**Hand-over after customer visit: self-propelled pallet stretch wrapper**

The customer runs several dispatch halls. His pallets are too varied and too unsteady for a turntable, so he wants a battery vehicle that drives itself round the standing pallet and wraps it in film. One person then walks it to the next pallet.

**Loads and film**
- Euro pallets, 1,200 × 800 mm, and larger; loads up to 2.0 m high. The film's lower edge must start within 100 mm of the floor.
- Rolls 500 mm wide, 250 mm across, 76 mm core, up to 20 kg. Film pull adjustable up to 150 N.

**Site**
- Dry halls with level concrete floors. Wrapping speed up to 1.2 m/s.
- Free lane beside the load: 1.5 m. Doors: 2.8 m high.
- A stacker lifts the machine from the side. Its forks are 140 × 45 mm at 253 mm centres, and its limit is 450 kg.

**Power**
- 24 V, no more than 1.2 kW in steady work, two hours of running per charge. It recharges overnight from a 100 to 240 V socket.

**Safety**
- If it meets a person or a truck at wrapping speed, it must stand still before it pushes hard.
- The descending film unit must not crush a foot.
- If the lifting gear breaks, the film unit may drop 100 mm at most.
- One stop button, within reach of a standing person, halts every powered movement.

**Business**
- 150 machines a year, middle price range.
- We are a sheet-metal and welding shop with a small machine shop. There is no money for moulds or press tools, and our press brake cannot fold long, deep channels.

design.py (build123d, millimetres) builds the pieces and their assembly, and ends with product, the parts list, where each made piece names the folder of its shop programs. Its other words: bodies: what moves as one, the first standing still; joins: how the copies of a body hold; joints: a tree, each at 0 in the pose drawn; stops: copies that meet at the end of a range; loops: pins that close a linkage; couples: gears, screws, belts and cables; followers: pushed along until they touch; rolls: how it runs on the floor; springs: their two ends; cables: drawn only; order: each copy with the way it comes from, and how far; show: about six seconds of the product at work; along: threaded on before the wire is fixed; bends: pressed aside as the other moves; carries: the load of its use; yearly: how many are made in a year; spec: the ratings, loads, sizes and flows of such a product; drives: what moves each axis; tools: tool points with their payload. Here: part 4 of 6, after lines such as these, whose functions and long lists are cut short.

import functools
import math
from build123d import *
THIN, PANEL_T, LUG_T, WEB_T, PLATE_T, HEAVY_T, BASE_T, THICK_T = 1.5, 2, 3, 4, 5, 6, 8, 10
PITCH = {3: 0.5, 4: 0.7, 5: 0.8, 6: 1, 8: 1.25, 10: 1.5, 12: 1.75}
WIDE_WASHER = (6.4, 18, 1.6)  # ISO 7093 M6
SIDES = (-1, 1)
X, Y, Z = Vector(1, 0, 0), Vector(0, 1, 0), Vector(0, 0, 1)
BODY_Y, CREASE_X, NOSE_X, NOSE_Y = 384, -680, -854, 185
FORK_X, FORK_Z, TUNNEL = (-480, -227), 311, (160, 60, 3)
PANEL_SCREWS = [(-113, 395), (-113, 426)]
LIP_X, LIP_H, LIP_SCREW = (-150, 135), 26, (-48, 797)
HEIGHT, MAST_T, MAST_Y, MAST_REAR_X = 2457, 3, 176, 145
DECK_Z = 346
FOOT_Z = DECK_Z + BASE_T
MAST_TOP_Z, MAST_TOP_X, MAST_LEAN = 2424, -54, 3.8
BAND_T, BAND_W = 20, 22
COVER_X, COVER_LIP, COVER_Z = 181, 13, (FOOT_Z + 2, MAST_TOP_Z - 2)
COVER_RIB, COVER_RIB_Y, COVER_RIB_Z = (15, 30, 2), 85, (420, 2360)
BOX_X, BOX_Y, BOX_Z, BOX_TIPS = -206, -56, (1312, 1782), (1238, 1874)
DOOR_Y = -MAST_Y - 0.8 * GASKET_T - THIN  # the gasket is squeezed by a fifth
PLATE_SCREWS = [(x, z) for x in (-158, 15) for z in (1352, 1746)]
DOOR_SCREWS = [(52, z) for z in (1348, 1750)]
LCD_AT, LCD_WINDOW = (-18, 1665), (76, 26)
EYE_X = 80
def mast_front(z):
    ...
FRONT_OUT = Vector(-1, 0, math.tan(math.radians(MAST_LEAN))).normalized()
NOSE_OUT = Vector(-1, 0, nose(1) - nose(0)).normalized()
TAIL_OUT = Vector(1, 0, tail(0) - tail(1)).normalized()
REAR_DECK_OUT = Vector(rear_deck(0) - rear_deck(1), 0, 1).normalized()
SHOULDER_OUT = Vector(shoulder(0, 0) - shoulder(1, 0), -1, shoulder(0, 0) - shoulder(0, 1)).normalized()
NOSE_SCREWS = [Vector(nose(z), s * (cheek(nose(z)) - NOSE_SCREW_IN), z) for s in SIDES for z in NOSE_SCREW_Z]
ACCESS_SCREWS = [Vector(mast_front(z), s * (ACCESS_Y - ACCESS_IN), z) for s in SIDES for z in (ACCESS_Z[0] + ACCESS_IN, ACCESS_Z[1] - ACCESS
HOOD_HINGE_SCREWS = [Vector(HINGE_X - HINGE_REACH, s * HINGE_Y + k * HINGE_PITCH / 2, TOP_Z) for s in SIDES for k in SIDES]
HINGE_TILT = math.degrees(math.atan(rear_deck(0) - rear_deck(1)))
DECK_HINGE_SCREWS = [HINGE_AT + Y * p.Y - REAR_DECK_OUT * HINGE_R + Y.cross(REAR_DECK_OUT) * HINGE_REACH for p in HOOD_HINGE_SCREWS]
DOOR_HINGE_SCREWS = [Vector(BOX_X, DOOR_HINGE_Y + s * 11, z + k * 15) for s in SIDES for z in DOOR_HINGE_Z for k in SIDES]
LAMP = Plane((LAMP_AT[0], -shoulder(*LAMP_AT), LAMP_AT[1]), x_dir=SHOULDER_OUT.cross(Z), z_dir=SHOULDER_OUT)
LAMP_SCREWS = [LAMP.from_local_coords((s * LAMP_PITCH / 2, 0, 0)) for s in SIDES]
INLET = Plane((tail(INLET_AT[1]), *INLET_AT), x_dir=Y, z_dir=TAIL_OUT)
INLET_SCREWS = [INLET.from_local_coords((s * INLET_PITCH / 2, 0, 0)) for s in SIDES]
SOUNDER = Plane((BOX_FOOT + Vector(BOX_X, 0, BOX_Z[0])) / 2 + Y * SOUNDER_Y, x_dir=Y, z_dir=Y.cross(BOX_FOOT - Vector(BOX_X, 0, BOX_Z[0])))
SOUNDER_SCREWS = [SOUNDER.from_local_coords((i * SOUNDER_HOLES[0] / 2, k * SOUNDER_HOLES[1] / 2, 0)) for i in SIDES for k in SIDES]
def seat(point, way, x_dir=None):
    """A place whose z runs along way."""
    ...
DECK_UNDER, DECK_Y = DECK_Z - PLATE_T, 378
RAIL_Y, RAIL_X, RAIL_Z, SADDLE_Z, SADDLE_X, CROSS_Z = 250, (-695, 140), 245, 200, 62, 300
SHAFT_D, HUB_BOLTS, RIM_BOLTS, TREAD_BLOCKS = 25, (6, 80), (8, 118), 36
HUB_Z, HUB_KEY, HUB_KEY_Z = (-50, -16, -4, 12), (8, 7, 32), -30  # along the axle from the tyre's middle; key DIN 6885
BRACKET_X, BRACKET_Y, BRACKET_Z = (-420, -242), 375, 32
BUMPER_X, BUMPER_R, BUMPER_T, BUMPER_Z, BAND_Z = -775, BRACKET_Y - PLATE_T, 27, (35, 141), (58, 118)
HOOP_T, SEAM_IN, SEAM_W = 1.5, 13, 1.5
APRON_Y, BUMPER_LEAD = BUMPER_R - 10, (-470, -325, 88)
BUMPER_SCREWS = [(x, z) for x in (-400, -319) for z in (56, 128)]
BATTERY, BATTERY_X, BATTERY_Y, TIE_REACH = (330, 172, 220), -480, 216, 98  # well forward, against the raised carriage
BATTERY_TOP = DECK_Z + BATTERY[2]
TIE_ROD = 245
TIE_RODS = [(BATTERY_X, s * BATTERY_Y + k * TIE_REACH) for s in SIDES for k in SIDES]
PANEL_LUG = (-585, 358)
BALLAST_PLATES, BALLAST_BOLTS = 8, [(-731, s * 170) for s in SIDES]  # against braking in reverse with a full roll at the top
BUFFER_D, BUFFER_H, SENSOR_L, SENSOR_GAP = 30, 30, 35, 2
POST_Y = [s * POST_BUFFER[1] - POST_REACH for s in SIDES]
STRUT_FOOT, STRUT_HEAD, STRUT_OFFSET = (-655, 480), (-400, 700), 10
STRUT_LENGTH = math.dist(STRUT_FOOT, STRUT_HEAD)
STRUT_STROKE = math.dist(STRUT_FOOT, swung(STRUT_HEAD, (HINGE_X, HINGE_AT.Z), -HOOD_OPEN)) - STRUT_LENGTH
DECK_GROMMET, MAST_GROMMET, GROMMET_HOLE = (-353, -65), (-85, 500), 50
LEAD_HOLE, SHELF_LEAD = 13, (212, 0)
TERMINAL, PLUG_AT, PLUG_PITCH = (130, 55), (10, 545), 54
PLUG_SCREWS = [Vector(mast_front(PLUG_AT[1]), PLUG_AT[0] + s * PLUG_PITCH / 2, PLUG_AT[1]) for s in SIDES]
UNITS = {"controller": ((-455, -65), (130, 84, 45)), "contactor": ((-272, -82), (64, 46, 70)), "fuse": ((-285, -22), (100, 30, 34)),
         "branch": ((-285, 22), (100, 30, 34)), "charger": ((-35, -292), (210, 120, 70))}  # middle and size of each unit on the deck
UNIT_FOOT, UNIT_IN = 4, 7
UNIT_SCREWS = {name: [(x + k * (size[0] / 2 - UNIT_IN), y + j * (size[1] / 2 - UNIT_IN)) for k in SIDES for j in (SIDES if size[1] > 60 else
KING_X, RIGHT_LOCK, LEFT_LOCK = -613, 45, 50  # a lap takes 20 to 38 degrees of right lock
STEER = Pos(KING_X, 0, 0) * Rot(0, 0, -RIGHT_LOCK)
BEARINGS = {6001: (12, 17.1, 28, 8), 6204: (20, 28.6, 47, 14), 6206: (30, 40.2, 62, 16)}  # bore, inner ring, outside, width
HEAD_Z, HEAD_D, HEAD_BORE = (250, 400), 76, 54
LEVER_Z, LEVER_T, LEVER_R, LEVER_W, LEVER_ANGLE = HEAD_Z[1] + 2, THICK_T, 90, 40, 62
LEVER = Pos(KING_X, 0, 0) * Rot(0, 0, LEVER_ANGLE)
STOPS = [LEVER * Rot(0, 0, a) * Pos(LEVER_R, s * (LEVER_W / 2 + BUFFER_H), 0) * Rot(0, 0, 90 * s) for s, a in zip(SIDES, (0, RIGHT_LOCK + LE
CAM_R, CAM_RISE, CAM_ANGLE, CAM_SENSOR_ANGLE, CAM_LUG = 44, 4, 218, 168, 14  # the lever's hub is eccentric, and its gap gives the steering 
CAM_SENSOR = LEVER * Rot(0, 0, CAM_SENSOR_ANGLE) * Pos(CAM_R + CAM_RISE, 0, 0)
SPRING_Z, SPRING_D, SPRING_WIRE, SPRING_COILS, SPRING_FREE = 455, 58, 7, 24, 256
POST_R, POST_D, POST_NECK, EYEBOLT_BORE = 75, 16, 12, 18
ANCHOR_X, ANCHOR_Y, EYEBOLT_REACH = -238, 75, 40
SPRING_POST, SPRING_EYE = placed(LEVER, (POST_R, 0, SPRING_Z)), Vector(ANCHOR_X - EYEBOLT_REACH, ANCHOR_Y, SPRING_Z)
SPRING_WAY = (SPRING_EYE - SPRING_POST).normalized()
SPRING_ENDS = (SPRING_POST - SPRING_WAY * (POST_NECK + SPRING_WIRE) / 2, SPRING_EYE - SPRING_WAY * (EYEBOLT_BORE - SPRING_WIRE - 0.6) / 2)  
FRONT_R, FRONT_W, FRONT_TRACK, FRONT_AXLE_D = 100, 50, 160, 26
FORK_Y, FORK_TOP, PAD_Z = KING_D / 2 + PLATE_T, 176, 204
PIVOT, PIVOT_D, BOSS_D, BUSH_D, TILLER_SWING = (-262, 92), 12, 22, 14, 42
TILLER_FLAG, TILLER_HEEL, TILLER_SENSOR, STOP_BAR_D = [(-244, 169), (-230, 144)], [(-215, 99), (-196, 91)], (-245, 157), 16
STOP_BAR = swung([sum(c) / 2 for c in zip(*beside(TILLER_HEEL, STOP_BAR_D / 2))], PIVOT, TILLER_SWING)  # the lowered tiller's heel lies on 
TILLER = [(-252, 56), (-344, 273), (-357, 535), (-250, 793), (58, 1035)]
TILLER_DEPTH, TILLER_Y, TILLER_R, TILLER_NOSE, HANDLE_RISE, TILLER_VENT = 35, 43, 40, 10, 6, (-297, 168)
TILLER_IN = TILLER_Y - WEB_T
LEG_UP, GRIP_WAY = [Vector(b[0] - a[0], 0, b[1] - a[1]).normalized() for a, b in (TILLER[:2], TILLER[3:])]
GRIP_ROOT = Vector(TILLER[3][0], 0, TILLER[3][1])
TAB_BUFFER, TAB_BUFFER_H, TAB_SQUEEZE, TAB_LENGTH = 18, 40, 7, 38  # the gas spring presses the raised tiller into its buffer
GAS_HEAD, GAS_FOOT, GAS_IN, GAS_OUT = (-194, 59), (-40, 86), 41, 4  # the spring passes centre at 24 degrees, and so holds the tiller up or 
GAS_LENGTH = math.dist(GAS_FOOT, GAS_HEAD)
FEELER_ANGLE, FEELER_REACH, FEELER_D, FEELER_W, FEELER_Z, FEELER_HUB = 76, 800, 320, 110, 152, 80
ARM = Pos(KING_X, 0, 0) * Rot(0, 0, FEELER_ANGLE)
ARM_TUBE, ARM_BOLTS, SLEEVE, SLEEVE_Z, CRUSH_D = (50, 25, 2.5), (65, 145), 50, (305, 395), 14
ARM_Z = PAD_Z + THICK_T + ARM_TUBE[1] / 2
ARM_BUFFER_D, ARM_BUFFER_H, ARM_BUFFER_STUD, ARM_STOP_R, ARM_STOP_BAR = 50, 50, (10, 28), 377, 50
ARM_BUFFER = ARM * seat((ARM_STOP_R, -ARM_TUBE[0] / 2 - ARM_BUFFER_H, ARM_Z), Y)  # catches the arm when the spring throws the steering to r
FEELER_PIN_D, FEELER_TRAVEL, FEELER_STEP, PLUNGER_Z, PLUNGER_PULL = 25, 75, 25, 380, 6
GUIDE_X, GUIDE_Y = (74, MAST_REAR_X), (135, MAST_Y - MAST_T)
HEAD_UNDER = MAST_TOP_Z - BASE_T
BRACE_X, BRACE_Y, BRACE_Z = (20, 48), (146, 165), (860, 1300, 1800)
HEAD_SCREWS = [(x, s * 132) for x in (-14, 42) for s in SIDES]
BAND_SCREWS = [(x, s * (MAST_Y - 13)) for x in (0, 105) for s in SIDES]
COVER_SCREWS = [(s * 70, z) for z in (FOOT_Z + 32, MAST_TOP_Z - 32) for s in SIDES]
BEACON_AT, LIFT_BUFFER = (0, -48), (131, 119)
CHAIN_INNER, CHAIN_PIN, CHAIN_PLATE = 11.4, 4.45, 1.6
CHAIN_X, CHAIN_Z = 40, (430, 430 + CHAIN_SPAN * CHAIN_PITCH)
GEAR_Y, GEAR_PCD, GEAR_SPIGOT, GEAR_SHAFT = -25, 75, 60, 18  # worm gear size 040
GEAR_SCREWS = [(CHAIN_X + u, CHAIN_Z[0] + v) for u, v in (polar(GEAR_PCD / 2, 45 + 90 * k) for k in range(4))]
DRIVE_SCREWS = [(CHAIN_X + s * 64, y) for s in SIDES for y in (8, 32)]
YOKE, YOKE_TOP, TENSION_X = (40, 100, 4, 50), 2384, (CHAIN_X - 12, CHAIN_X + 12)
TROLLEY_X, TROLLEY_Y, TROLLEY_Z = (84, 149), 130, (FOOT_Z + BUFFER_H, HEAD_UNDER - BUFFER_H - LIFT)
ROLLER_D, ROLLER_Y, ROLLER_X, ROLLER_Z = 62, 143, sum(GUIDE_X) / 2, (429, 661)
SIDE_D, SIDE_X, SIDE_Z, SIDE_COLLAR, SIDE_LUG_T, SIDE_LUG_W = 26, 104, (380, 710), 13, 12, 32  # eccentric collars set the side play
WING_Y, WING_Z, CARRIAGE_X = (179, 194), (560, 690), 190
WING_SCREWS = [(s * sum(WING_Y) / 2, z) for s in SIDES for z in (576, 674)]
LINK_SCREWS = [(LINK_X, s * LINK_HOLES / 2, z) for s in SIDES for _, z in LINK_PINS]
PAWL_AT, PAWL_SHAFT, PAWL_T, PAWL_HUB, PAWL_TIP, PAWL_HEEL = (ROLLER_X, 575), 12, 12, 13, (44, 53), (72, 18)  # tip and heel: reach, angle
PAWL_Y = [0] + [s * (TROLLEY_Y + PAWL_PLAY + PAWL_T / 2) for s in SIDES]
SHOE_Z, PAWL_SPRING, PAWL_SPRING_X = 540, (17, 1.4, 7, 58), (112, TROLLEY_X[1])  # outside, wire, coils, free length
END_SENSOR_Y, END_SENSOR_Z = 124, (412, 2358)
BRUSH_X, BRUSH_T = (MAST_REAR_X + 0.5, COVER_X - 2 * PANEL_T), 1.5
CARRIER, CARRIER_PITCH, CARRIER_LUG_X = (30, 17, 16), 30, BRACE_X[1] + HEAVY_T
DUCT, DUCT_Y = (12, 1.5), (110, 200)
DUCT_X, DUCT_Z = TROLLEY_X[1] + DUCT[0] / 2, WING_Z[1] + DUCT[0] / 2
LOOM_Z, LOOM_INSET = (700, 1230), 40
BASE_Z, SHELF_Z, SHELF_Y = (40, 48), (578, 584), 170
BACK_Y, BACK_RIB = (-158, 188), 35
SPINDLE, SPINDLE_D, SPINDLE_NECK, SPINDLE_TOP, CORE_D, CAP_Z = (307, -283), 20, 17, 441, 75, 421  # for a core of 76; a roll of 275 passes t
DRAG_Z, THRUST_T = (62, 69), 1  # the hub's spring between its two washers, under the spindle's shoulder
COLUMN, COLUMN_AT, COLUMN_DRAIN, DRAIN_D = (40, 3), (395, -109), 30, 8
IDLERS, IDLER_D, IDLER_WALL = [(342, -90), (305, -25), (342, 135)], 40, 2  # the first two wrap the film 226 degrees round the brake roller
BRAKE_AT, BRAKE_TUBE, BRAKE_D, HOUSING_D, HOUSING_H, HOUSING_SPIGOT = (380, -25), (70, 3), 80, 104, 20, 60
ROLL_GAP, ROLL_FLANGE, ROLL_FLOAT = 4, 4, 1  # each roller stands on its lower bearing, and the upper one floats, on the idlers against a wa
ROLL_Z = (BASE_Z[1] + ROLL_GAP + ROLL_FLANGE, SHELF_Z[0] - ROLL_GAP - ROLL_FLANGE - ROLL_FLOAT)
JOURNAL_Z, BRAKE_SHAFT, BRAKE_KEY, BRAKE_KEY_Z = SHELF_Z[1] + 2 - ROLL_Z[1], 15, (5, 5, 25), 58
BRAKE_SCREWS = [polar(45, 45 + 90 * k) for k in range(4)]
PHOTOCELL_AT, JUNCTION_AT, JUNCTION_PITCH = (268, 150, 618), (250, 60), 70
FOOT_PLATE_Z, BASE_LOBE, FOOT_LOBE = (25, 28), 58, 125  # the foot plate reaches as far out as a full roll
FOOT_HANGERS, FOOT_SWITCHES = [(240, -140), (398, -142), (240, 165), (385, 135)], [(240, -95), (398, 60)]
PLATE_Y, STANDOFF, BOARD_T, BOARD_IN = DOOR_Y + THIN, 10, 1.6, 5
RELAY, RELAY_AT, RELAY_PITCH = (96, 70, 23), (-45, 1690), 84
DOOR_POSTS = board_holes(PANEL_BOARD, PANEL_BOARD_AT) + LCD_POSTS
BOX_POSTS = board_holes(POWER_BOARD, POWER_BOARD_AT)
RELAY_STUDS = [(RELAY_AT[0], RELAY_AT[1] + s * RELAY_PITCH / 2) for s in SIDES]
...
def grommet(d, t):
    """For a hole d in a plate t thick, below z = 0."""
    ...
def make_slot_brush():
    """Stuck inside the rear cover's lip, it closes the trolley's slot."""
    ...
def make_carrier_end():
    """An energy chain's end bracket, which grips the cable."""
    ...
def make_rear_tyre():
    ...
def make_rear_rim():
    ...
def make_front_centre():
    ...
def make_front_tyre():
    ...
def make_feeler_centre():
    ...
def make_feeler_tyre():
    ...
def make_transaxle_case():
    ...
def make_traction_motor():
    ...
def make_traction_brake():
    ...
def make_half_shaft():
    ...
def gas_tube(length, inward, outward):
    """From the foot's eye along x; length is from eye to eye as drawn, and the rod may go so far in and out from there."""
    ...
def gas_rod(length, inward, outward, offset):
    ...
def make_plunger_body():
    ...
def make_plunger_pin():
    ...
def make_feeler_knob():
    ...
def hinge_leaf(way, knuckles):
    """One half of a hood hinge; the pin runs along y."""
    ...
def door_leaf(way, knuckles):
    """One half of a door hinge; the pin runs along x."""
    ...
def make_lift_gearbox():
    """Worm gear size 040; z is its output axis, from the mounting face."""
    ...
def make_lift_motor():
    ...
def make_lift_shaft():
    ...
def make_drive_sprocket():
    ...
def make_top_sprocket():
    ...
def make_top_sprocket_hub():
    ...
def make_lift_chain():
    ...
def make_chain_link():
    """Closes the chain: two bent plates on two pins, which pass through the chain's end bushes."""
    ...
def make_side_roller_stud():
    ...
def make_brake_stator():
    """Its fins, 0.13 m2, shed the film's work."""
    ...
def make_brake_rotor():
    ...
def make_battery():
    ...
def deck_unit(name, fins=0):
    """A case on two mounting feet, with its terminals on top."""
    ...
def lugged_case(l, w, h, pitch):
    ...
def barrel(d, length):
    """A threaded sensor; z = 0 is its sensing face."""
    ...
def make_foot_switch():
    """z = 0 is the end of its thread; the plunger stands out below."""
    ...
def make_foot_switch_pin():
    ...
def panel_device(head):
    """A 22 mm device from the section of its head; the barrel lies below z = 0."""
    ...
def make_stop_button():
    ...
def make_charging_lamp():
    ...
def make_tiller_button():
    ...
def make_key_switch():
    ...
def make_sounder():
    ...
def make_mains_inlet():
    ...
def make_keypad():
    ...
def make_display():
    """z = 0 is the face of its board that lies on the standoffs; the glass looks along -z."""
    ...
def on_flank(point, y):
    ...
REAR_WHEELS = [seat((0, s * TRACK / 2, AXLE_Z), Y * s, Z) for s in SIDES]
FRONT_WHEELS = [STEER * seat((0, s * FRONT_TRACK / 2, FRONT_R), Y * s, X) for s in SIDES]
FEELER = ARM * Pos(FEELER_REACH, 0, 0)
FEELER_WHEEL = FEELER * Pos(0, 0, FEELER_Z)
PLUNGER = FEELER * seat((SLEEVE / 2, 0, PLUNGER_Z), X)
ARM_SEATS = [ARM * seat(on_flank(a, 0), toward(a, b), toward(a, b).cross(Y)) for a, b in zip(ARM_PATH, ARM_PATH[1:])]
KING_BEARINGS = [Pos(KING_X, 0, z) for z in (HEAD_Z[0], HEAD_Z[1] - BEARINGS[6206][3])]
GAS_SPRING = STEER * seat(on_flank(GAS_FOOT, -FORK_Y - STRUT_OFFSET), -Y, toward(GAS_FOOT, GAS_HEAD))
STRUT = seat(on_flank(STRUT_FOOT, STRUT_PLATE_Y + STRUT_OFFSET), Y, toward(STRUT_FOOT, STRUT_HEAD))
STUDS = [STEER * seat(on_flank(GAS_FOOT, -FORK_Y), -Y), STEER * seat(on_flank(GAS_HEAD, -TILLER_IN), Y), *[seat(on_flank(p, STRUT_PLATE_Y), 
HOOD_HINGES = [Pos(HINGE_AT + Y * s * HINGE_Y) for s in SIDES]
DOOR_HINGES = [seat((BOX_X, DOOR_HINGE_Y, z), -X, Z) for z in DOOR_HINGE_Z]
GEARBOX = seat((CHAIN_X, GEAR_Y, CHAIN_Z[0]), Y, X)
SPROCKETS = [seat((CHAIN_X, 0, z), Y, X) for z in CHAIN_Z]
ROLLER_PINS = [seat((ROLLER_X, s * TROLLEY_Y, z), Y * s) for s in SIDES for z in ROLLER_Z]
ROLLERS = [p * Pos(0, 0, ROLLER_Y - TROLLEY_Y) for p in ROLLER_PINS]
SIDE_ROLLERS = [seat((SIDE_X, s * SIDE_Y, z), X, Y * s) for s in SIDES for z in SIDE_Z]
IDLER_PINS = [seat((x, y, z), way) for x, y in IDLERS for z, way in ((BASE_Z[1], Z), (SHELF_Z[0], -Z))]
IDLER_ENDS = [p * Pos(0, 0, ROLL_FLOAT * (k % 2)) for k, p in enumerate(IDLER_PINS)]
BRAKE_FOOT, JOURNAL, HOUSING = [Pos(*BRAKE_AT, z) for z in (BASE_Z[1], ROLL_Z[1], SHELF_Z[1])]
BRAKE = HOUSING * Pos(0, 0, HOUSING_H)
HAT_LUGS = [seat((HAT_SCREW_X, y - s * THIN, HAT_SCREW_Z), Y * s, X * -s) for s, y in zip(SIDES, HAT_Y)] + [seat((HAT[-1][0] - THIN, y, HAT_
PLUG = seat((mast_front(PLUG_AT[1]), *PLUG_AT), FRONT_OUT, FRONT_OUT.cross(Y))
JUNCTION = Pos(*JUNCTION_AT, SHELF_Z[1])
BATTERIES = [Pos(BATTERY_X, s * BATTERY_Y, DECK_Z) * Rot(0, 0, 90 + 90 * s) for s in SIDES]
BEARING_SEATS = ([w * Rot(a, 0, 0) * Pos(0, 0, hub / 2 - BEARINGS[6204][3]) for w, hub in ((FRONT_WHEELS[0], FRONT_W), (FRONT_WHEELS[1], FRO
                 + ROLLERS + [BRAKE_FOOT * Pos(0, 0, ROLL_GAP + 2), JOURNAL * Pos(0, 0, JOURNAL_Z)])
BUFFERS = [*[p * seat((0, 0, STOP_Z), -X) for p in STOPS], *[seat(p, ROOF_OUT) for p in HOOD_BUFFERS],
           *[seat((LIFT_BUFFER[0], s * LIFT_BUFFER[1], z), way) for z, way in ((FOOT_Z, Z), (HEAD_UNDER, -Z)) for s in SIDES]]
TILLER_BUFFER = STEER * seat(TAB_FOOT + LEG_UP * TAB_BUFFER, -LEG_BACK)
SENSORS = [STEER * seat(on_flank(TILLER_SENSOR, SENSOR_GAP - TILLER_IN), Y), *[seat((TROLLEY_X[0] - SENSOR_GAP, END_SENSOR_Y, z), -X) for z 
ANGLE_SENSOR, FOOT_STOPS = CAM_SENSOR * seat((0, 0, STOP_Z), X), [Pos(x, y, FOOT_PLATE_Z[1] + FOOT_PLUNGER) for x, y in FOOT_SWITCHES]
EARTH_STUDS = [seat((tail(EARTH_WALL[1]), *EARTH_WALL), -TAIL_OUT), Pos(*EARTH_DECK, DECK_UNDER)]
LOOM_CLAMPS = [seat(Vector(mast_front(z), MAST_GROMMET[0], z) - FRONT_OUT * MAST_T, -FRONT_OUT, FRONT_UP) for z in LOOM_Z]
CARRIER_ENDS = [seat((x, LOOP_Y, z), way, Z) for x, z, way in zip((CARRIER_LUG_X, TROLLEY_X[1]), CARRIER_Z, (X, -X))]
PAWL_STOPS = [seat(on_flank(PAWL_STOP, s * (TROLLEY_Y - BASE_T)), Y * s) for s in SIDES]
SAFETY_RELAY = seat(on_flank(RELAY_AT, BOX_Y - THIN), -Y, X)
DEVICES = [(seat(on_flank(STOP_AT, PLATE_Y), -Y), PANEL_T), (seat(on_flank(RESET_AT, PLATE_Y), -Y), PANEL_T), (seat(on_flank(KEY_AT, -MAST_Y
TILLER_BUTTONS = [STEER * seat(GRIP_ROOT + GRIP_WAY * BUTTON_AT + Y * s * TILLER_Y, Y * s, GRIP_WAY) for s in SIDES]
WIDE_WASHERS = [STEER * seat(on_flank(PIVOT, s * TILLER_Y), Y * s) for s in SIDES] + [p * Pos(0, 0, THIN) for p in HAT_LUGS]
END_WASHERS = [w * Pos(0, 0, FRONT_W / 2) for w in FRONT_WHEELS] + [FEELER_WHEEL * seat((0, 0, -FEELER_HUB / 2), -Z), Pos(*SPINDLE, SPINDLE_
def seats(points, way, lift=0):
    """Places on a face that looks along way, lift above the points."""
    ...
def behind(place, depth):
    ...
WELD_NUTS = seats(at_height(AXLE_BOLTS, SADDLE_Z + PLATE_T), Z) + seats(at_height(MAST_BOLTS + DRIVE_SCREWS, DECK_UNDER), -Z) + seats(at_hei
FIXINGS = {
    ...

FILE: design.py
    "Pin screw": ("ISO7380 M6x16", [p * Pos(0, 0, WIDE_WASHER[2]) for p in WIDE_WASHERS[:2]] + [behind(p, t) for p, t in zip(IDLER_PINS, (BASE_T, HEAVY_T) * len(IDLERS))]),
    "Stud screw": ("ISO7380 M6x16", [behind(p, t) for p, t in zip(STUDS, (PLATE_T, WEB_T, PLATE_T, WEB_T))]),

    "Arm bolt": ("ISO4762 M8x35", [ARM * Pos(x, 0, ARM_Z + ARM_TUBE[1] / 2) for x in ARM_BOLTS]),
    "Kingpin washer": ("ISO7089 M20", [Pos(KING_X, 0, LEVER_Z + LEVER_T)]),
    "Kingpin nut": ("ISO4035 M20x1.5", [Pos(KING_X, 0, LEVER_Z + LEVER_T + 3)]),
    "Eyebolt nut": ("ISO4032 M10", [seat((ANCHOR_X - PLATE_T, ANCHOR_Y, SPRING_Z), -X), seat((ANCHOR_X, ANCHOR_Y, SPRING_Z), X)]),
    "Bumper screw": ("ISO7380 M6x16", [p for s in SIDES for p in seats(at_flank(BUMPER_SCREWS, s * BRACKET_Y), Y * s)]),
    "Bumper nut": ("ISO7040 M6", [p for s in SIDES for p in seats(at_flank(BUMPER_SCREWS, s * (BUMPER_R - HOOP_T)), Y * -s)]),
    "Tie rod": (f"ROD M10x{TIE_ROD}", seats(at_height(TIE_RODS, DECK_UNDER + 1 + TIE_ROD), Z)),
    "Tie nut": ("ISO7040 M10", seats(at_height(TIE_RODS, BATTERY_TOP + PLATE_T), Z)),
    "Ballast bolt": ("ISO4017 M10x100", seats(at_height(BALLAST_BOLTS, DECK_Z + BALLAST_PLATES * THICK_T), Z)),
    "Ballast nut": ("ISO7040 M10", seats(at_height(BALLAST_BOLTS, DECK_UNDER), -Z)),
    "Panel screw": ("ISO7380 M6x12", [p for s in SIDES for p in seats(at_flank(PANEL_SCREWS, s * BODY_Y) + at_flank([LIP_SCREW], s * (MAST_Y + PANEL_T)), Y * s) + [Pos(PANEL_LUG[0], s * PANEL_LUG[1], DECK_Z + LUG_T)]]),
    "Panel nut": ("CLINCH M6", [p for s in SIDES for p in seats(at_flank(PANEL_SCREWS, s * DECK_Y) + at_flank([LIP_SCREW], s * GUIDE_Y[1]), Y * -s) + [seat((PANEL_LUG[0], s * PANEL_LUG[1], DECK_UNDER), -Z)]]),
    "Earth stud": ("STUD M5x12", EARTH_STUDS),
    "Earth nut": ("ISO4032 M5", [p * Pos(0, 0, t) for p, t in zip(EARTH_STUDS, (PANEL_T, PLATE_T))]),  # ring terminals and toothed washers are left out
    "Rear cover screw": ("ISO7380 M6x10", seats([(COVER_X, y, z) for y, z in COVER_SCREWS], X)),
    "Brake cover screw": ("ISO7380 M6x10", [p * Pos(0, 0, WIDE_WASHER[2]) for p in WIDE_WASHERS[2:]]),
    "Nose screw": ("ISO7380 M5x10", seats(NOSE_SCREWS, NOSE_OUT, PANEL_T)),
    "Nose nut": ("CLINCH M5", seats(NOSE_SCREWS, -NOSE_OUT, PANEL_T)),
    "Access screw": ("ISO7380 M5x10", seats(ACCESS_SCREWS, FRONT_OUT, THIN)),
    "Door screw": ("ISO7380 M5x10", seats(at_flank(DOOR_SCREWS, DOOR_Y), -Y)),
    "Mast nut": ("CLINCH M5", seats(ACCESS_SCREWS, -FRONT_OUT, MAST_T) + seats(at_flank(DOOR_SCREWS, -MAST_Y), Y, MAST_T)),
    "Plug nut": ("CLINCH M4", seats(PLUG_SCREWS, -FRONT_OUT, MAST_T)),
    "Unit screw": ("ISO4762 M4x8", seats(at_height(sum(UNIT_SCREWS.values(), []), DECK_Z), Z, UNIT_FOOT)),
    "Plug screw": ("ISO4762 M4x10", [p * Pos(0, s * pitch / 2, UNIT_FOOT) for p, pitch in ((PLUG, PLUG_PITCH), (JUNCTION, JUNCTION_PITCH)) for s in SIDES]),
    "Hinge screw": ("ISO7380 M4x8", seats(HOOD_HINGE_SCREWS, Z, 2) + seats(DECK_HINGE_SCREWS, REAR_DECK_OUT, 2)),
    "Hinge nut": ("CLINCH M4", seats(HOOD_HINGE_SCREWS, -Z, THIN) + seats(DECK_HINGE_SCREWS, -REAR_DECK_OUT, PANEL_T)),
    "Keypad screw": ("ISO7380 M4x8", seats(at_flank(PLATE_SCREWS, DOOR_Y), -Y)),
    "Keypad nut": ("CLINCH M4", seats(at_flank(PLATE_SCREWS, PLATE_Y), Y, PANEL_T)),
    "Door hinge screw": ("ISO7380 M3x6", seats(DOOR_HINGE_SCREWS, -X, THIN)),
    "Door hinge nut": ("CLINCH M3", seats(DOOR_HINGE_SCREWS, X, THIN)),
    "Sounder screw": ("ISO7380 M3x6", seats(SOUNDER_SCREWS, SOUNDER.z_dir, 2.5)),
    "Sounder nut": ("CLINCH M3", seats(SOUNDER_SCREWS, -SOUNDER.z_dir, THIN)),
    "Inlet screw": ("ISO7380 M3x6", seats(INLET_SCREWS, TAIL_OUT, 2)),
    "Inlet nut": ("CLINCH M3", seats(INLET_SCREWS, -TAIL_OUT, PANEL_T)),
    "Lamp screw": ("ISO7380 M3x6", seats(LAMP_SCREWS, SHOULDER_OUT, 2)),
    "Lamp nut": ("CLINCH M3", seats(LAMP_SCREWS, -SHOULDER_OUT, PANEL_T)),
    "Relay stud": ("STUD M4x12", seats(at_flank(RELAY_STUDS, BOX_Y), -Y)),
    "Relay nut": ("ISO4032 M4", seats(at_flank(RELAY_STUDS, BOX_Y), -Y, THIN + UNIT_FOOT)),
    "Standoff": ("STANDOFF M3x10", seats(at_flank(DOOR_POSTS, PLATE_Y), Y) + seats(at_flank(BOX_POSTS, BOX_Y), -Y)),
    "Board screw": ("ISO7380 M3x6", seats(at_flank(DOOR_POSTS, PLATE_Y), Y, STANDOFF + BOARD_T) + seats(at_flank(BOX_POSTS, BOX_Y), -Y, STANDOFF + BOARD_T)),
    "Head screw": ("ISO4762 M8x16", seats(at_height(HEAD_SCREWS, MAST_TOP_Z), Z)),
    "Band screw": ("ISO7380 M5x25", seats(at_height(BAND_SCREWS, MAST_TOP_Z + BAND_T), Z)),
    "Drive screw": ("ISO4017 M10x20", seats(at_height(DRIVE_SCREWS, DECK_Z + PLATE_T), Z)),
    "Gear screw": ("ISO4762 M6x16", seats(at_flank(GEAR_SCREWS, GEAR_Y + PLATE_T), Y)),
    "Link screw": ("ISO4762 M4x10", seats(LINK_SCREWS, -X, CHAIN_PLATE)),
    "Carrier screw": ("ISO4762 M4x10", [p * Pos(0, s * CARRIER_PITCH / 2, UNIT_FOOT) for p in CARRIER_ENDS for s in SIDES]),
    "Pawl pin": ("ISO8752 4x24", seats([(PAWL_AT[0] + 12, y, PAWL_AT[1]) for y in PAWL_Y], -X)),
    "Spring peg": ("ISO4762 M8x8", seats([(TROLLEY_X[1], 0, SHOE_Z)], -X)),
    "Sprocket set screw": ("ISO4026 M6x10", [SPROCKETS[0] * seat((GEAR_SHAFT / 2 + 12.5, 0, 15), X)]),
    "Tension screw": ("ISO4017 M8x55", seats([(x, 0, YOKE_TOP - YOKE[2]) for x in TENSION_X], -Z)),
    "Tension nut": ("ISO7040 M8", seats([(x, 0, MAST_TOP_Z) for x in TENSION_X], Z)),  # 20 of take-up, under the cap
    "Side roller nut": ("ISO4035 M10x1", [behind(p, SIDE_LUG_T) for p in SIDE_ROLLERS]),
    "Sprocket bolt": ("ISO4017 M12x55", [seat((CHAIN_X, -YOKE[0] / 2, CHAIN_Z[1]), -Y)]),
    "Sprocket nut": ("ISO7040 M12", [seat((CHAIN_X, YOKE[0] / 2, CHAIN_Z[1]), Y)]),
    "Wing screw": ("ISO7380 M8x20", seats([(CARRIAGE_X + PLATE_T, y, z) for y, z in WING_SCREWS], X)),
    "Brake screw": ("ISO4762 M5x35", [BRAKE * Pos(x, y, 6) for x, y in BRAKE_SCREWS]),
    "Photocell nut": ("ISO4035 M18x1", [seat(PHOTOCELL_AT, Y)]),
    "Beacon nut": ("ISO4035 M10x1", [seat((*BEACON_AT, HEAD_UNDER), -Z)]),
    "Sensor nut": ("ISO4035 M12x1", [STEER * seat(on_flank(TILLER_SENSOR, -FORK_Y), -Y), *seats([(GUIDE_X[0] - LUG_T, END_SENSOR_Y, z) for z in END_SENSOR_Z], -X),
                                     ANGLE_SENSOR * Pos(0, 0, CAM_LUG + WEB_T), *[Pos(x, y, BASE_Z[1]) for x, y in FOOT_SWITCHES]]),
}


def copies(piece, places):
    return [place * piece for place in places]


def fixings(name):
    return copies(standard(FIXINGS[name][0]), FIXINGS[name][1])


if __name__ == "__main__":
    assembly = Compound(children=[
        make_deck(),  # Deck-1
        *copies(make_fork_tunnel(), [seat((x, -DECK_Y, FORK_Z), Y, X) for x in FORK_X]),  # Fork tunnel
        make_left_rail(),  # Left rail-1
        make_right_rail(),  # Right rail-1
        *copies(make_cross_member(), [Pos(RAIL_X[0] + 8, 0, 0), Pos(RAIL_X[1] - 8 - PLATE_T, 0, 0)]),  # Cross member
        make_left_bumper_bracket(),  # Left bumper bracket-1
        make_right_bumper_bracket(),  # Right bumper bracket-1
        make_apron(),  # Apron-1
        Pos(KING_X, 0, HEAD_Z[0]) * make_steering_head(),  # Steering head-1
        *copies(make_steering_stop(), STOPS),  # Steering stop
        *copies(make_stop_gusset(), STOPS),  # Stop gusset
        seat((BRACKET_X[0], ARM_BUFFER.position.Y, ARM_Z), -X, Y) * make_arm_stop(),  # Arm stop-1
        CAM_SENSOR * make_cam_lug(),  # Cam lug-1
        make_spring_anchor(),  # Spring anchor-1
        *copies(make_hood_post(), [Pos(0, y, 0) for y in POST_Y]),  # Hood post
        *copies(make_panel_bracket(), [Pos(0, s * (DECK_Y + WEB_T / 2), 0) for s in SIDES]),  # Panel bracket
        *copies(make_battery_cleat(), [b * Rot(0, 0, a) * Pos(BATTERY[0] / 2, 0, 0) for b in BATTERIES for a in (0, 180)]),  # Battery cleat
        *copies(make_weld_nut(), WELD_NUTS),  # Weld nut
        make_bumper_band(),  # Bumper band-1
        make_bumper_pad(),  # Bumper pad-1
        make_transaxle_case(),  # Transaxle case-1
        make_traction_motor(),  # Traction motor-1
        make_traction_brake(),  # Traction brake-1
        *copies(make_half_shaft(), REAR_WHEELS),  # Half shaft
        *copies(parallel_key(*HUB_KEY), [w * Pos(SHAFT_D / 2 - 4, 0, HUB_KEY_Z) for w in REAR_WHEELS]),  # Hub key
        *copies(make_wheel_hub(), REAR_WHEELS),  # Wheel hub
        *copies(ring(8.4, 36, 3), [w * Pos(0, 0, HUB_Z[3]) for w in REAR_WHEELS]),  # Hub washer
        *copies(make_rear_rim(), REAR_WHEELS),  # Rear rim
        *copies(make_rear_tyre(), REAR_WHEELS),  # Rear tyre
        LEVER * make_kingpin(),  # Kingpin-1
        *copies(inner_ring(6206), KING_BEARINGS),  # Kingpin inner ring
        *copies(outer_ring(6206), KING_BEARINGS),  # Kingpin outer ring
        KING_BEARINGS[0] * Pos(0, 0, BEARINGS[6206][3]) * make_kingpin_spacer(),  # Kingpin spacer-1
        Pos(KING_X, 0, HEAD_Z[1]) * ring(30.1, 40, 2),  # Kingpin shim-1
        LEVER * Pos(0, 0, LEVER_Z) * make_steering_lever(),  # Steering lever-1
        LEVER * Pos(POST_R, 0, LEVER_Z + LEVER_T) * make_spring_post(),  # Spring post-1
        seat(SPRING_ENDS[0], SPRING_WAY) * make_steering_spring(),  # Steering spring-1
        seat(SPRING_EYE, X, Z) * make_eyebolt(),  # Eyebolt-1
        *copies(make_steering_cheek(), [STEER * Pos(0, s * (FORK_Y - PLATE_T / 2), 0) for s in SIDES]),  # Steering cheek
        STEER * make_steering_bridge(),  # Steering bridge-1
        STEER * seat(on_flank(STOP_BAR, 0), Y) * make_stop_bar(),  # Stop bar-1
        STEER * seat((0, 0, FRONT_R), Y) * make_front_axle(),  # Front axle-1
        STEER * seat(on_flank(PIVOT, 1.2 - TILLER_IN), Y) * make_pivot_boss(),  # Pivot boss-1
        *copies(turned([(PIVOT_D, -10), (BUSH_D, -10), (BUSH_D, 0), (20, 0), (20, 1), (PIVOT_D, 1)]), [STEER * seat(on_flank(PIVOT, s * (TILLER_IN - 1.2)), Y * s) for s in SIDES]),  # Pivot bush
        ARM * make_arm_pad(),  # Arm pad-1
        *copies(make_front_centre(), FRONT_WHEELS),  # Front centre
        *copies(make_front_tyre(), FRONT_WHEELS),  # Front tyre
        *copies(inner_ring(6204), BEARING_SEATS),  # Inner ring
        *copies(outer_ring(6204), BEARING_SEATS),  # Outer ring
        *copies(make_front_spacer(), [behind(p, 0) for p in BEARING_SEATS[0:4:2]]),  # Front spacer
        behind(BEARING_SEATS[4], 0) * make_feeler_spacer(),  # Feeler spacer-1
        *copies(ring(8.4, 24, 2), END_WASHERS),  # End washer
        *copies(make_tiller_cheek(), [STEER * Pos(0, s * (TILLER_Y - WEB_T / 2), 0) for s in SIDES]),  # Tiller cheek
        STEER * make_tiller_front(),  # Tiller front-1
        STEER * make_tiller_back(),  # Tiller back-1
        STEER * seat(on_flank(TILLER[-1], 0) - GRIP_WAY * TILLER_NOSE, GRIP_WAY, GRIP_WAY.cross(Y)) * make_tiller_cap(),  # Tiller cap-1
        *copies(make_handle(), [STEER * seat(GRIP_ROOT + GRIP_WAY.cross(Y) * HANDLE_RISE + Y * s * TILLER_Y, GRIP_WAY.cross(Y * s), GRIP_WAY) for s in SIDES]),  # Handle
        STEER * seat(on_flank(PIVOT, 0), Y) * make_tiller_pin(),  # Tiller pin-1
        *copies(ring(*WIDE_WASHER), WIDE_WASHERS),  # Wide washer
        *copies(make_tiller_button(), TILLER_BUTTONS),  # Tiller button
        *copies(make_eye_stud(), STUDS),  # Eye stud
        GAS_SPRING * gas_tube(GAS_LENGTH, GAS_IN, GAS_OUT),  # Tiller spring tube-1
        GAS_SPRING * Rot(180, 0, 0) * gas_rod(GAS_LENGTH, GAS_IN, GAS_OUT, TILLER_IN - FORK_Y - STRUT_OFFSET),  # Tiller spring rod-1
        ARM_SEATS[0] * make_inner_arm(),  # Inner arm-1
        ARM_SEATS[1] * make_arm_crank(),  # Arm crank-1
        ARM_SEATS[2] * make_outer_arm(),  # Outer arm-1
        *copies(make_crush_tube(), [ARM * Pos(x, 0, PAD_Z + THICK_T) for x in ARM_BOLTS]),  # Crush tube
        FEELER * make_feeler_sleeve(),  # Feeler sleeve-1
        FEELER * make_feeler_pin(),  # Feeler pin-1
        FEELER * Pos(0, 0, SLEEVE_Z[1] + FEELER_TRAVEL) * make_feeler_knob(),  # Feeler knob-1
        PLUNGER * make_plunger_body(),  # Plunger body-1
        PLUNGER * make_plunger_pin(),  # Plunger pin-1
        FEELER_WHEEL * make_feeler_centre(),  # Feeler centre-1
        FEELER_WHEEL * make_feeler_tyre(),  # Feeler tyre-1
        make_mast_foot(),  # Mast foot-1
        *copies(make_mast_guide(), [Pos(ROLLER_X, -GUIDE_Y[1], HEAD_UNDER) * Rot(180, 0, 0), Pos(ROLLER_X, GUIDE_Y[1], FOOT_Z)]),  # Mast guide
        *copies(make_guide_brace(), [Pos(0, 0, z) for z in BRACE_Z]),  # Guide brace
        make_carrier_lug(),  # Carrier lug-1
        make_mast_shell(),  # Mast shell-1
        make_mast_side(),  # Mast side-1
        make_mast_collar(),  # Mast collar-1
        make_cover_lug(),  # Cover lug-1
        *copies(make_sensor_lug(), [Pos(GUIDE_X[0] - LUG_T, END_SENSOR_Y, z) for z in END_SENSOR_Z]),  # Sensor lug
        make_mast_head(),  # Mast head-1
        Pos(EYE_X, 0, MAST_TOP_Z) * make_eye_boss(),  # Eye boss-1
        make_light_band(),  # Light band-1
        Pos(*BEACON_AT, MAST_TOP_Z) * turned([(0, -16), (10, -16), (10, 0), (46, 0), (46, 22, 8), (0, 22)]),  # Beacon-1
        make_mast_cap(),  # Mast cap-1
        Pos(EYE_X, 0, HEIGHT) * make_lifting_eye(),  # Lifting eye-1
        make_rear_cover(),  # Rear cover-1
        *copies(make_cover_rib(), [Pos(COVER_X - PANEL_T - COVER_RIB[0] / 2, s * COVER_RIB_Y, COVER_RIB_Z[0]) for s in SIDES]),  # Cover rib
        *copies(make_slot_brush(), [Pos(0, s * (MAST_Y - PANEL_T - BRUSH_T / 2), 0) for s in SIDES]),  # Slot brush
        make_access_plate(),  # Access plate-1
        make_pocket(),  # Pocket-1
        make_drive_bracket(),  # Drive bracket-1
        GEARBOX * make_lift_gearbox(),  # Lift gearbox-1
        GEARBOX * make_lift_motor(),  # Lift motor-1
        GEARBOX * make_lift_shaft(),  # Lift shaft-1
        GEARBOX * Pos(GEAR_SHAFT / 2 - 3.5, 0, 33) * parallel_key(6, 6, 25),  # Sprocket key-1
        SPROCKETS[0] * make_drive_sprocket(),  # Drive sprocket-1
        make_sprocket_yoke(),  # Sprocket yoke-1
        SPROCKETS[1] * make_top_sprocket(),  # Top sprocket-1
        SPROCKETS[1] * make_top_sprocket_hub(),  # Top sprocket hub-1
        seat((CHAIN_X, 0, sum(CHAIN_Z) / 2), Y, Z) * make_lift_chain(),  # Lift chain-1
        make_chain_link(),  # Chain link-1
        make_trolley_plate(),  # Trolley plate-1
        *copies(make_trolley_side(), [Pos(0, s * (TROLLEY_Y - BASE_T / 2), 0) for s in SIDES]),  # Trolley side
        *copies(make_trolley_wing(), [Pos(0, s * sum(WING_Y) / 2, 0) for s in SIDES]),  # Trolley wing
        make_chain_arm(),  # Chain arm-1
        seat((DUCT_X, DUCT_Y[0], DUCT_Z), Y) * make_cable_duct(),  # Cable duct-1
        *copies(make_pawl_stop(), PAWL_STOPS),  # Pawl stop
        seat(on_flank(PAWL_AT, 0), Y, X) * make_pawl_shaft(),  # Pawl shaft-1
        make_pawl_shoe(),  # Pawl shoe-1
        *copies(make_pawl(), [Pos(0, y, 0) for y in PAWL_Y[1:]]),  # Pawl
        seat((PAWL_SPRING_X[0], 0, SHOE_Z), X) * make_pawl_spring(),  # Pawl spring-1
        *copies(make_roller_pin(), ROLLER_PINS),  # Roller pin
        *copies(make_trolley_roller(), ROLLERS),  # Trolley roller
        *copies(make_side_roller_lug(), SIDE_ROLLERS),  # Side roller lug
        *copies(make_side_roller_stud(), SIDE_ROLLERS),  # Side roller stud
        *copies(ring(14.1, SIDE_D, 11.8), [p * Pos(0, 0, 0.7) for p in SIDE_ROLLERS]),  # Side roller
        make_carriage_base(),  # Carriage base-1
        make_carriage_back(),  # Carriage back-1
        *copies(make_back_rib(), [Pos(0, y, 0) for y in (BACK_Y[0], SHELF_Y)]),  # Back rib
        Pos(*COLUMN_AT, BASE_Z[1]) * make_carriage_column(),  # Carriage column-1
        make_carriage_shelf(),  # Carriage shelf-1
        *copies(make_hat_lug(), HAT_LUGS),  # Hat lug
        make_photocell_lug(),  # Photocell lug-1
        make_brake_cover(),  # Brake cover-1
        make_brake_lid(),  # Brake lid-1

        *copies(make_idler_tube(), [Pos(x, y, ROLL_Z[0]) for x, y in IDLERS]),  # Idler tube
        *copies(make_idler_end(), IDLER_ENDS),  # Idler end
        *copies(make_idler_pin(), IDLER_PINS),  # Idler pin
        *copies(inner_ring(6001), [p * Pos(0, 0, ROLL_GAP + 2) for p in IDLER_ENDS]),  # Idler inner ring
        *copies(outer_ring(6001), [p * Pos(0, 0, ROLL_GAP + 2) for p in IDLER_ENDS]),  # Idler outer ring
        *copies(ring(12.2, 16, ROLL_FLOAT), [p * Pos(0, 0, ROLL_GAP + 2) for p in IDLER_PINS[1::2]]),  # Wave washer
        Pos(*BRAKE_AT, ROLL_Z[0]) * make_brake_tube(),  # Brake tube-1
        Pos(*BRAKE_AT, ROLL_Z[0] + 2) * make_brake_sleeve(),  # Brake sleeve-1
        BRAKE_FOOT * make_brake_roller_end(),  # Brake roller end-1
        BRAKE_FOOT * make_brake_roller_pin(),  # Brake roller pin-1
        JOURNAL * make_brake_journal(),  # Brake journal-1
        JOURNAL * Pos(BRAKE_SHAFT / 2 - 3, 0, BRAKE_KEY_Z) * parallel_key(*BRAKE_KEY),  # Brake key-1
        HOUSING * make_brake_housing(),  # Brake housing-1
        BRAKE * make_brake_stator(),  # Brake stator-1
        BRAKE * make_brake_rotor(),  # Brake rotor-1
        Pos(*SPINDLE, 0) * make_roll_spindle(),  # Roll spindle-1
        Pos(*SPINDLE, BASE_Z[1]) * ring(SPINDLE_NECK + 0.5, 70, 2),  # Friction washer-1
        *copies(ring(SPINDLE_NECK + 0.1, 30, THRUST_T), [Pos(*SPINDLE, z) for z in (DRAG_Z[0], DRAG_Z[1] - THRUST_T)]),  # Thrust washer
        Pos(*SPINDLE, DRAG_Z[0] + THRUST_T) * ring(24, 29.5, DRAG_Z[1] - DRAG_Z[0] - 2 * THRUST_T),  # Hub spring-1
        Pos(*SPINDLE, 0) * make_roll_hub(),  # Roll hub-1
        Pos(*SPINDLE, 0) * make_roll_cap(),  # Roll cap-1
        make_foot_plate(),  # Foot plate-1
        *copies(make_hanger_screw(), seats(at_height(FOOT_HANGERS, FOOT_PLATE_Z[1]), Z)),  # Hanger screw
        *copies(make_foot_switch(), FOOT_STOPS),  # Foot switch
        *copies(make_foot_switch_pin(), FOOT_STOPS),  # Foot switch pin
        *fixings("Hanger nut"),  # Hanger nut
        seat(Vector(PHOTOCELL_AT) + Y * 25, -Y) * barrel(18, 55),  # Photocell-1
        JUNCTION * lugged_case(60, 46, 42, JUNCTION_PITCH),  # Carriage plug-1
        make_left_panel(),  # Left panel-1
        make_right_panel(),  # Right panel-1
        make_left_rear_wall(),  # Left rear wall-1
        make_right_rear_wall(),  # Right rear wall-1
        *copies(make_panel_lug(), [Pos(PANEL_LUG[0], s * PANEL_LUG[1], DECK_Z) * Rot(0, 0, 90 - 90 * s) for s in SIDES]),  # Panel lug
        make_nose_panel(),  # Nose panel-1
        make_hood(),  # Hood-1
        make_hood_tray(),  # Hood tray-1
        make_strut_lug(),  # Strut lug-1
        *copies(hinge_leaf(1, [(-25, -12.2), (12.2, 25)]), [p * Rot(0, HINGE_TILT, 0) for p in HOOD_HINGES]),  # Fixed leaf
        *copies(hinge_leaf(-1, [(-12, 12)]), HOOD_HINGES),  # Hood leaf
        STRUT * gas_tube(STRUT_LENGTH, 4, STRUT_STROKE),  # Strut tube-1
        STRUT * gas_rod(STRUT_LENGTH, 4, STRUT_STROKE, STRUT_OFFSET),  # Strut rod-1
        make_control_box(),  # Control box-1
        make_upper_gusset(),  # Upper gusset-1
        make_lower_gusset(),  # Lower gusset-1
        make_door_gasket(),  # Door gasket-1
        make_control_door(),  # Control door-1
        *copies(ring(5.3, 10, -MAST_Y - PLATE_Y), seats(at_flank(DOOR_SCREWS, PLATE_Y), Y)),  # Door spacer
        *copies(door_leaf(1, [(-25, -8.4), (8.4, 25)]), DOOR_HINGES),  # Box leaf
        *copies(door_leaf(-1, [(-8.2, 8.2)]), DOOR_HINGES),  # Door leaf
        make_keypad_plate(),  # Keypad plate-1
        make_keypad(),  # Keypad-1
        seat(on_flank(LCD_AT, PLATE_Y + STANDOFF), Y, -X) * make_display(),  # Display-1
        PANEL_BOARD_SEAT * make_panel_board(),  # Panel board-1
        POWER_BOARD_SEAT * make_power_board(),  # Power board-1
        SAFETY_RELAY * lugged_case(*RELAY, RELAY_PITCH),  # Safety relay-1
        DEVICES[0][0] * make_stop_button(),  # Stop button-1
        DEVICES[1][0] * panel_device([(26, 0), (26, 4), (20, 5), (19, 7)]),  # Reset button-1
        DEVICES[2][0] * make_key_switch(),  # Key switch-1
        LAMP.location * make_charging_lamp(),  # Charging lamp-1
        *copies(ring(22, 29, 7), [behind(p, t) for p, t in DEVICES]),  # Ring nut
        SOUNDER.location * make_sounder(),  # Sounder-1
        INLET.location * make_mains_inlet(),  # Mains inlet-1
        *copies(make_battery(), BATTERIES),  # Battery
        *copies(make_battery_bar(), [Pos(BATTERY_X, s * BATTERY_Y, BATTERY_TOP) for s in SIDES]),  # Battery bar
        *copies(make_ballast_plate(), [Pos(0, 0, DECK_Z + k * THICK_T) for k in range(BALLAST_PLATES)]),  # Ballast plate
        PLUG * lugged_case(80, 36, 18, PLUG_PITCH),  # Battery plug-1
        Pos(*UNITS["controller"][0], DECK_Z) * deck_unit("controller"),  # Traction controller-1
        Pos(*UNITS["contactor"][0], DECK_Z) * deck_unit("contactor"),  # Contactor-1
        Pos(*UNITS["fuse"][0], DECK_Z) * deck_unit("fuse"),  # Main fuse-1
        Pos(*UNITS["branch"][0], DECK_Z) * deck_unit("branch"),  # Branch fuse-1
        Pos(*UNITS["charger"][0], DECK_Z) * deck_unit("charger", 7),  # Charger-1
        Pos(*DECK_GROMMET, DECK_Z) * grommet(GROMMET_HOLE, PLATE_T),  # Deck grommet-1
        seat((mast_front(MAST_GROMMET[1]), *MAST_GROMMET), FRONT_OUT) * grommet(GROMMET_HOLE, MAST_T),  # Mast grommet-1
        seat((BRACKET_X[0], *BUMPER_LEAD[1:]), -X) * grommet(LEAD_HOLE, LUG_T),  # Apron grommet-1
        Pos(*SHELF_LEAD, SHELF_Z[1]) * grommet(LEAD_HOLE, HEAVY_T),  # Shelf grommet-1
        *copies(cable_clamp(50, LOOM_INSET - MAST_T), LOOM_CLAMPS),  # Loom clamp
        *copies(make_carrier_end(), CARRIER_ENDS),  # Carrier end
        *copies(barrel(12, SENSOR_L), SENSORS),  # Sensor
        ANGLE_SENSOR * barrel(12, SENSOR_L),  # Angle sensor-1
        *copies(rubber_buffer(BUFFER_H), BUFFERS),  # Rubber buffer
        TILLER_BUFFER * rubber_buffer(TAB_BUFFER_H),  # Tiller buffer-1
        ARM_BUFFER * rubber_buffer(ARM_BUFFER_H, ARM_BUFFER_D, ARM_BUFFER_STUD),  # Arm buffer-1
        *fixings("Axle bolt"),  # Axle bolt
        *fixings("Mast bolt"),  # Mast bolt
        *fixings("Hub bolt"),  # Hub bolt
        *fixings("End screw"),  # End screw
        *fixings("Base screw"),  # Base screw
        *fixings("Pin screw"),  # Pin screw
        *fixings("Stud screw"),  # Stud screw
        *fixings("Arm bolt"),  # Arm bolt
        *fixings("Kingpin washer"),  # Kingpin washer
        *fixings("Kingpin nut"),  # Kingpin nut
        *fixings("Eyebolt nut"),  # Eyebolt nut
        *fixings("Bumper screw"),  # Bumper screw
        *fixings("Bumper nut"),  # Bumper nut
        *fixings("Tie rod"),  # Tie rod
        *fixings("Tie nut"),  # Tie nut
        *fixings("Ballast bolt"),  # Ballast bolt
        *fixings("Ballast nut"),  # Ballast nut
        *fixings("Panel screw"),  # Panel screw
        *fixings("Panel nut"),  # Panel nut
        *fixings("Earth stud"),  # Earth stud
        *fixings("Earth nut"),  # Earth nut
        *fixings("Rear cover screw"),  # Rear cover screw
        *fixings("Brake cover screw"),  # Brake cover screw
        *fixings("Nose screw"),  # Nose screw
        *fixings("Nose nut"),  # Nose nut
        *fixings("Access screw"),  # Access screw
        *fixings("Door screw"),  # Door screw
        *fixings("Mast nut"),  # Mast nut
        *fixings("Plug nut"),  # Plug nut
        *fixings("Unit screw"),  # Unit screw
        *fixings("Plug screw"),  # Plug screw
        *fixings("Hinge screw"),  # Hinge screw
        *fixings("Hinge nut"),  # Hinge nut
        *fixings("Keypad screw"),  # Keypad screw
        *fixings("Keypad nut"),  # Keypad nut
        *fixings("Door hinge screw"),  # Door hinge screw
        *fixings("Door hinge nut"),  # Door hinge nut
        *fixings("Sounder screw"),  # Sounder screw
        *fixings("Sounder nut"),  # Sounder nut
        *fixings("Inlet screw"),  # Inlet screw
        *fixings("Inlet nut"),  # Inlet nut
        *fixings("Lamp screw"),  # Lamp screw
        *fixings("Lamp nut"),  # Lamp nut
        *fixings("Relay stud"),  # Relay stud
        *fixings("Relay nut"),  # Relay nut
        *fixings("Standoff"),  # Standoff
        *fixings("Board screw"),  # Board screw
        *fixings("Head screw"),  # Head screw
        *fixings("Band screw"),  # Band screw
        *fixings("Drive screw"),  # Drive screw
        *fixings("Gear screw"),  # Gear screw
        *fixings("Link screw"),  # Link screw
        *fixings("Carrier screw"),  # Carrier screw
        *fixings("Pawl pin"),  # Pawl pin
        *fixings("Spring peg"),  # Spring peg
        *fixings("Sprocket set screw"),  # Sprocket set screw
        *fixings("Tension screw"),  # Tension screw
        *fixings("Tension nut"),  # Tension nut
        *fixings("Side roller nut"),  # Side roller nut
        *fixings("Sprocket bolt"),  # Sprocket bolt
        *fixings("Sprocket nut"),  # Sprocket nut
        *fixings("Wing screw"),  # Wing screw
        *fixings("Brake screw"),  # Brake screw
        *fixings("Photocell nut"),  # Photocell nut
        *fixings("Beacon nut"),  # Beacon nut
        *fixings("Sensor nut"),  # Sensor nut
    ])


# ---------------------------------------------------------------- the product
BLUE, GREY, BLACK, ZINC, RUBBER, PLASTIC = "#0a4694 paint", "#505054 paint", "black paint", "zinc steel", "black rubber", "black plastic"
SHEET, S235, S355, FREE_CUTTING, ALUMINIUM = "steel DC01", "mild steel S235", "structural steel S355", "free-cutting steel 11SMnPb30", "aluminium 6061-T6"
TRANSAXLE = "transaxle 24 V 500 W DC motor, gearbox 32:1 with differential, spring-applied brake 4 Nm and Hall pickup"
GEARMOTOR = "DC motor 24 V 200 W with self-locking worm gearbox 100:1 and encoder"
FILM_BRAKE, FOOT_UNIT = "electromagnetic brake 24 V 20 W 8 Nm with finned radiator, hollow shaft 15", "long-stroke plunger switch M12x1, normally closed, opens at 1, overtravel 11.5"
TILLER_GAS, HOOD_GAS = "gas spring 8/19, stroke 45, 750 N", "gas spring 8/19, stroke 185, 150 N"
CAM_FOLLOWER, PLUNGER_UNIT, TOP_IDLER = "eccentric cam follower KRE26", "spring index plunger M12x1.5, pin 6", "idler sprocket 08B-1 17 teeth with ball bearing"


def made(material, finish, names):
    return {name: {"folder": name.lower().replace(" ", "_"), "material": material, "finish": finish} for name in names.split(", ")}


def bought(name, finish, grams, material="steel", **more):
    return {"bought": name, "finish": finish, "material": material, "grams": grams, **more}


def thread(male, d, z0, z1, pitch=None, x=0, y=0):
    return {"male": male, "d": d, "pitch": pitch or PITCH[d], "from": [x, y, z0], "to": [x, y, z1]}


def n(name, *numbers):
    """Names of copies; all of a fixing if no numbers are given."""
    return [f"{name}-{k}" for k in numbers or range(1, len(FIXINGS[name][1]) + 1)]


def one(names):
    return [f"{name}-1" for name in names.split(", ")]


def z_of(place):
    return list(Plane(place).z_dir)


def put(names, way, travel=150, **more):
    return {"put": one(names) if isinstance(names, str) else names, "from": list(way), "travel": travel, **more}


def start(names):
    return {"put": one(names) if isinstance(names, str) else names}


def each(name, places, numbers, sign=1, travel=60):
    """Steps that bring copies in along their own axes, those with one direction together."""
    ways = {}
    for k in numbers:
        ways.setdefault(tuple(round(sign * v, 6) + 0.0 for v in z_of(places[k - 1])), []).append(f"{name}-{k}")
    return [put(names, way, travel) for way, names in ways.items()]


def fit(name, *numbers, sign=1, travel=60):
    return each(name, FIXINGS[name][1], numbers or range(1, len(FIXINGS[name][1]) + 1), sign, travel)


def group(name, *steps):
    return {"group": name, "steps": list(steps)}


def bearing(k, way, kind=""):
    return put(n((kind + "inner ring").capitalize(), k) + n((kind + "outer ring").capitalize(), k), way, 60)


def joined(how, first, others):
    return [[first, other, how] for other in (one(others) if isinstance(others, str) else others)]


def hinge(name, on, place, **more):
    return {"name": name, "type": "hinge", "on": on, "moves": name, "at": list(place.position), "axis": z_of(place), **more}


def slide(name, on, at, axis, span, **more):
    return {"name": name, "type": "slide", "on": on, "moves": name, "at": list(at), "axis": list(axis), "range": list(span), **more}


def in_steering(way):
    return Vector(way).rotate(Axis.Z, -RIGHT_LOCK)


AHEAD, RIGHT, OUTWARD = in_steering(-X), in_steering(Y), X.rotate(Axis.Z, FEELER_ANGLE)
PIECES = {
    **made(S235, BLACK, "Deck, Fork tunnel, Left rail, Right rail, Cross member, Left bumper bracket, Right bumper bracket, Apron, Steering stop, Stop gusset, Arm stop, Cam lug, Spring anchor, Hood post, Panel bracket, "
                        "Battery cleat, Ballast plate, Steering bridge, Pivot boss, Inner arm, Arm crank, Outer arm, Crush tube, Feeler sleeve, Drive bracket, Mast head, Eye boss, Trolley plate, Trolley side, "
                        "Trolley wing, Chain arm, Cable duct, Side roller lug, Carriage base, Carriage back, Back rib, Carriage column, Carriage shelf, Hat lug, Photocell lug, Foot plate"),
    **made(S355, BLACK, "Steering head, Kingpin, Steering cheek, Stop bar, Arm pad, Front axle, Roller pin, Pawl stop"),
    **made(S355, BLUE, "Tiller cheek"),
    **made("spring steel", "#30343c paint", "Bumper band"),
    **made(S235, BLUE, "Mast foot, Mast guide, Guide brace, Carrier lug, Mast shell, Mast side, Mast collar, Cover lug, Cover rib, Sensor lug, Tiller front, Tiller back, Tiller cap, Handle, Panel lug"),
    **made(SHEET, BLUE, "Left panel, Right panel, Left rear wall, Right rear wall, Rear cover, Mast cap, Access plate, Pocket, Control box, Upper gusset, Lower gusset, Control door, Brake lid"),
    **made(SHEET, GREY, "Nose panel, Hood, Hood tray, Brake cover"),
    **made(S235, GREY, "Strut lug"),
    **made(S235, ZINC, "Battery bar, Sprocket yoke, Brake tube, Kingpin spacer, Front spacer, Feeler spacer"),
    **made(S355, ZINC, "Steering lever, Spring post, Brake journal, Pawl shoe"),
    **made("steel C45", ZINC, "Wheel hub, Feeler pin, Roll spindle, Tiller pin, Pawl shaft"),
    **made("wear steel 450 HB", "blackened steel", "Pawl"),
    **made(FREE_CUTTING, ZINC, "Eye stud, Idler pin, Brake roller pin"),
    **made(ALUMINIUM, "aluminium", "Idler tube, Idler end, Brake roller end, Brake housing"),
    **made("aluminium 5052-H32", "#e2e2e4 paint", "Keypad plate"),
    **made("acetal (POM)", PLASTIC, "Roll hub, Roll cap"),
    **made("acetal (POM)", "white plastic", "Trolley roller"),
    **made("acrylic", "white plastic", "Light band"),
    **made("rubber EPDM", RUBBER, "Door gasket, Brake sleeve"),
    **made("spring steel", "blackened steel", "Steering spring, Pawl spring"),
    **made("FR4", "green plastic", "Panel board, Power board"),
    **{name: {"bought": size, "finish": ZINC} for name, (size, _) in FIXINGS.items()},
    **{name: {"bought": "BEARING 6204"} for name in ("Inner ring", "Outer ring")},
    **{name: {"bought": "BEARING 6001"} for name in ("Idler inner ring", "Idler outer ring")},
    "Kingpin inner ring": bought("sealed ball bearing 6206-2RS", "steel", 70),
    "Kingpin outer ring": bought("sealed ball bearing 6206-2RS", "steel", 130),
    "Kingpin shim": bought("support washer DIN 988 30 x 40 x 2", "steel", 9),
    "Weld nut": bought("weld nut DIN 929 M10", BLACK, 10, threads=[thread(False, 10, 0, 8)]),
    "Hub washer": bought("shaft end washer 8.4 x 36 x 3", ZINC, 23),
    "End washer": bought("washer ISO 7093 M8", ZINC, 6),
    "Wide washer": bought("washer ISO 7093 M6", ZINC, 2.8),
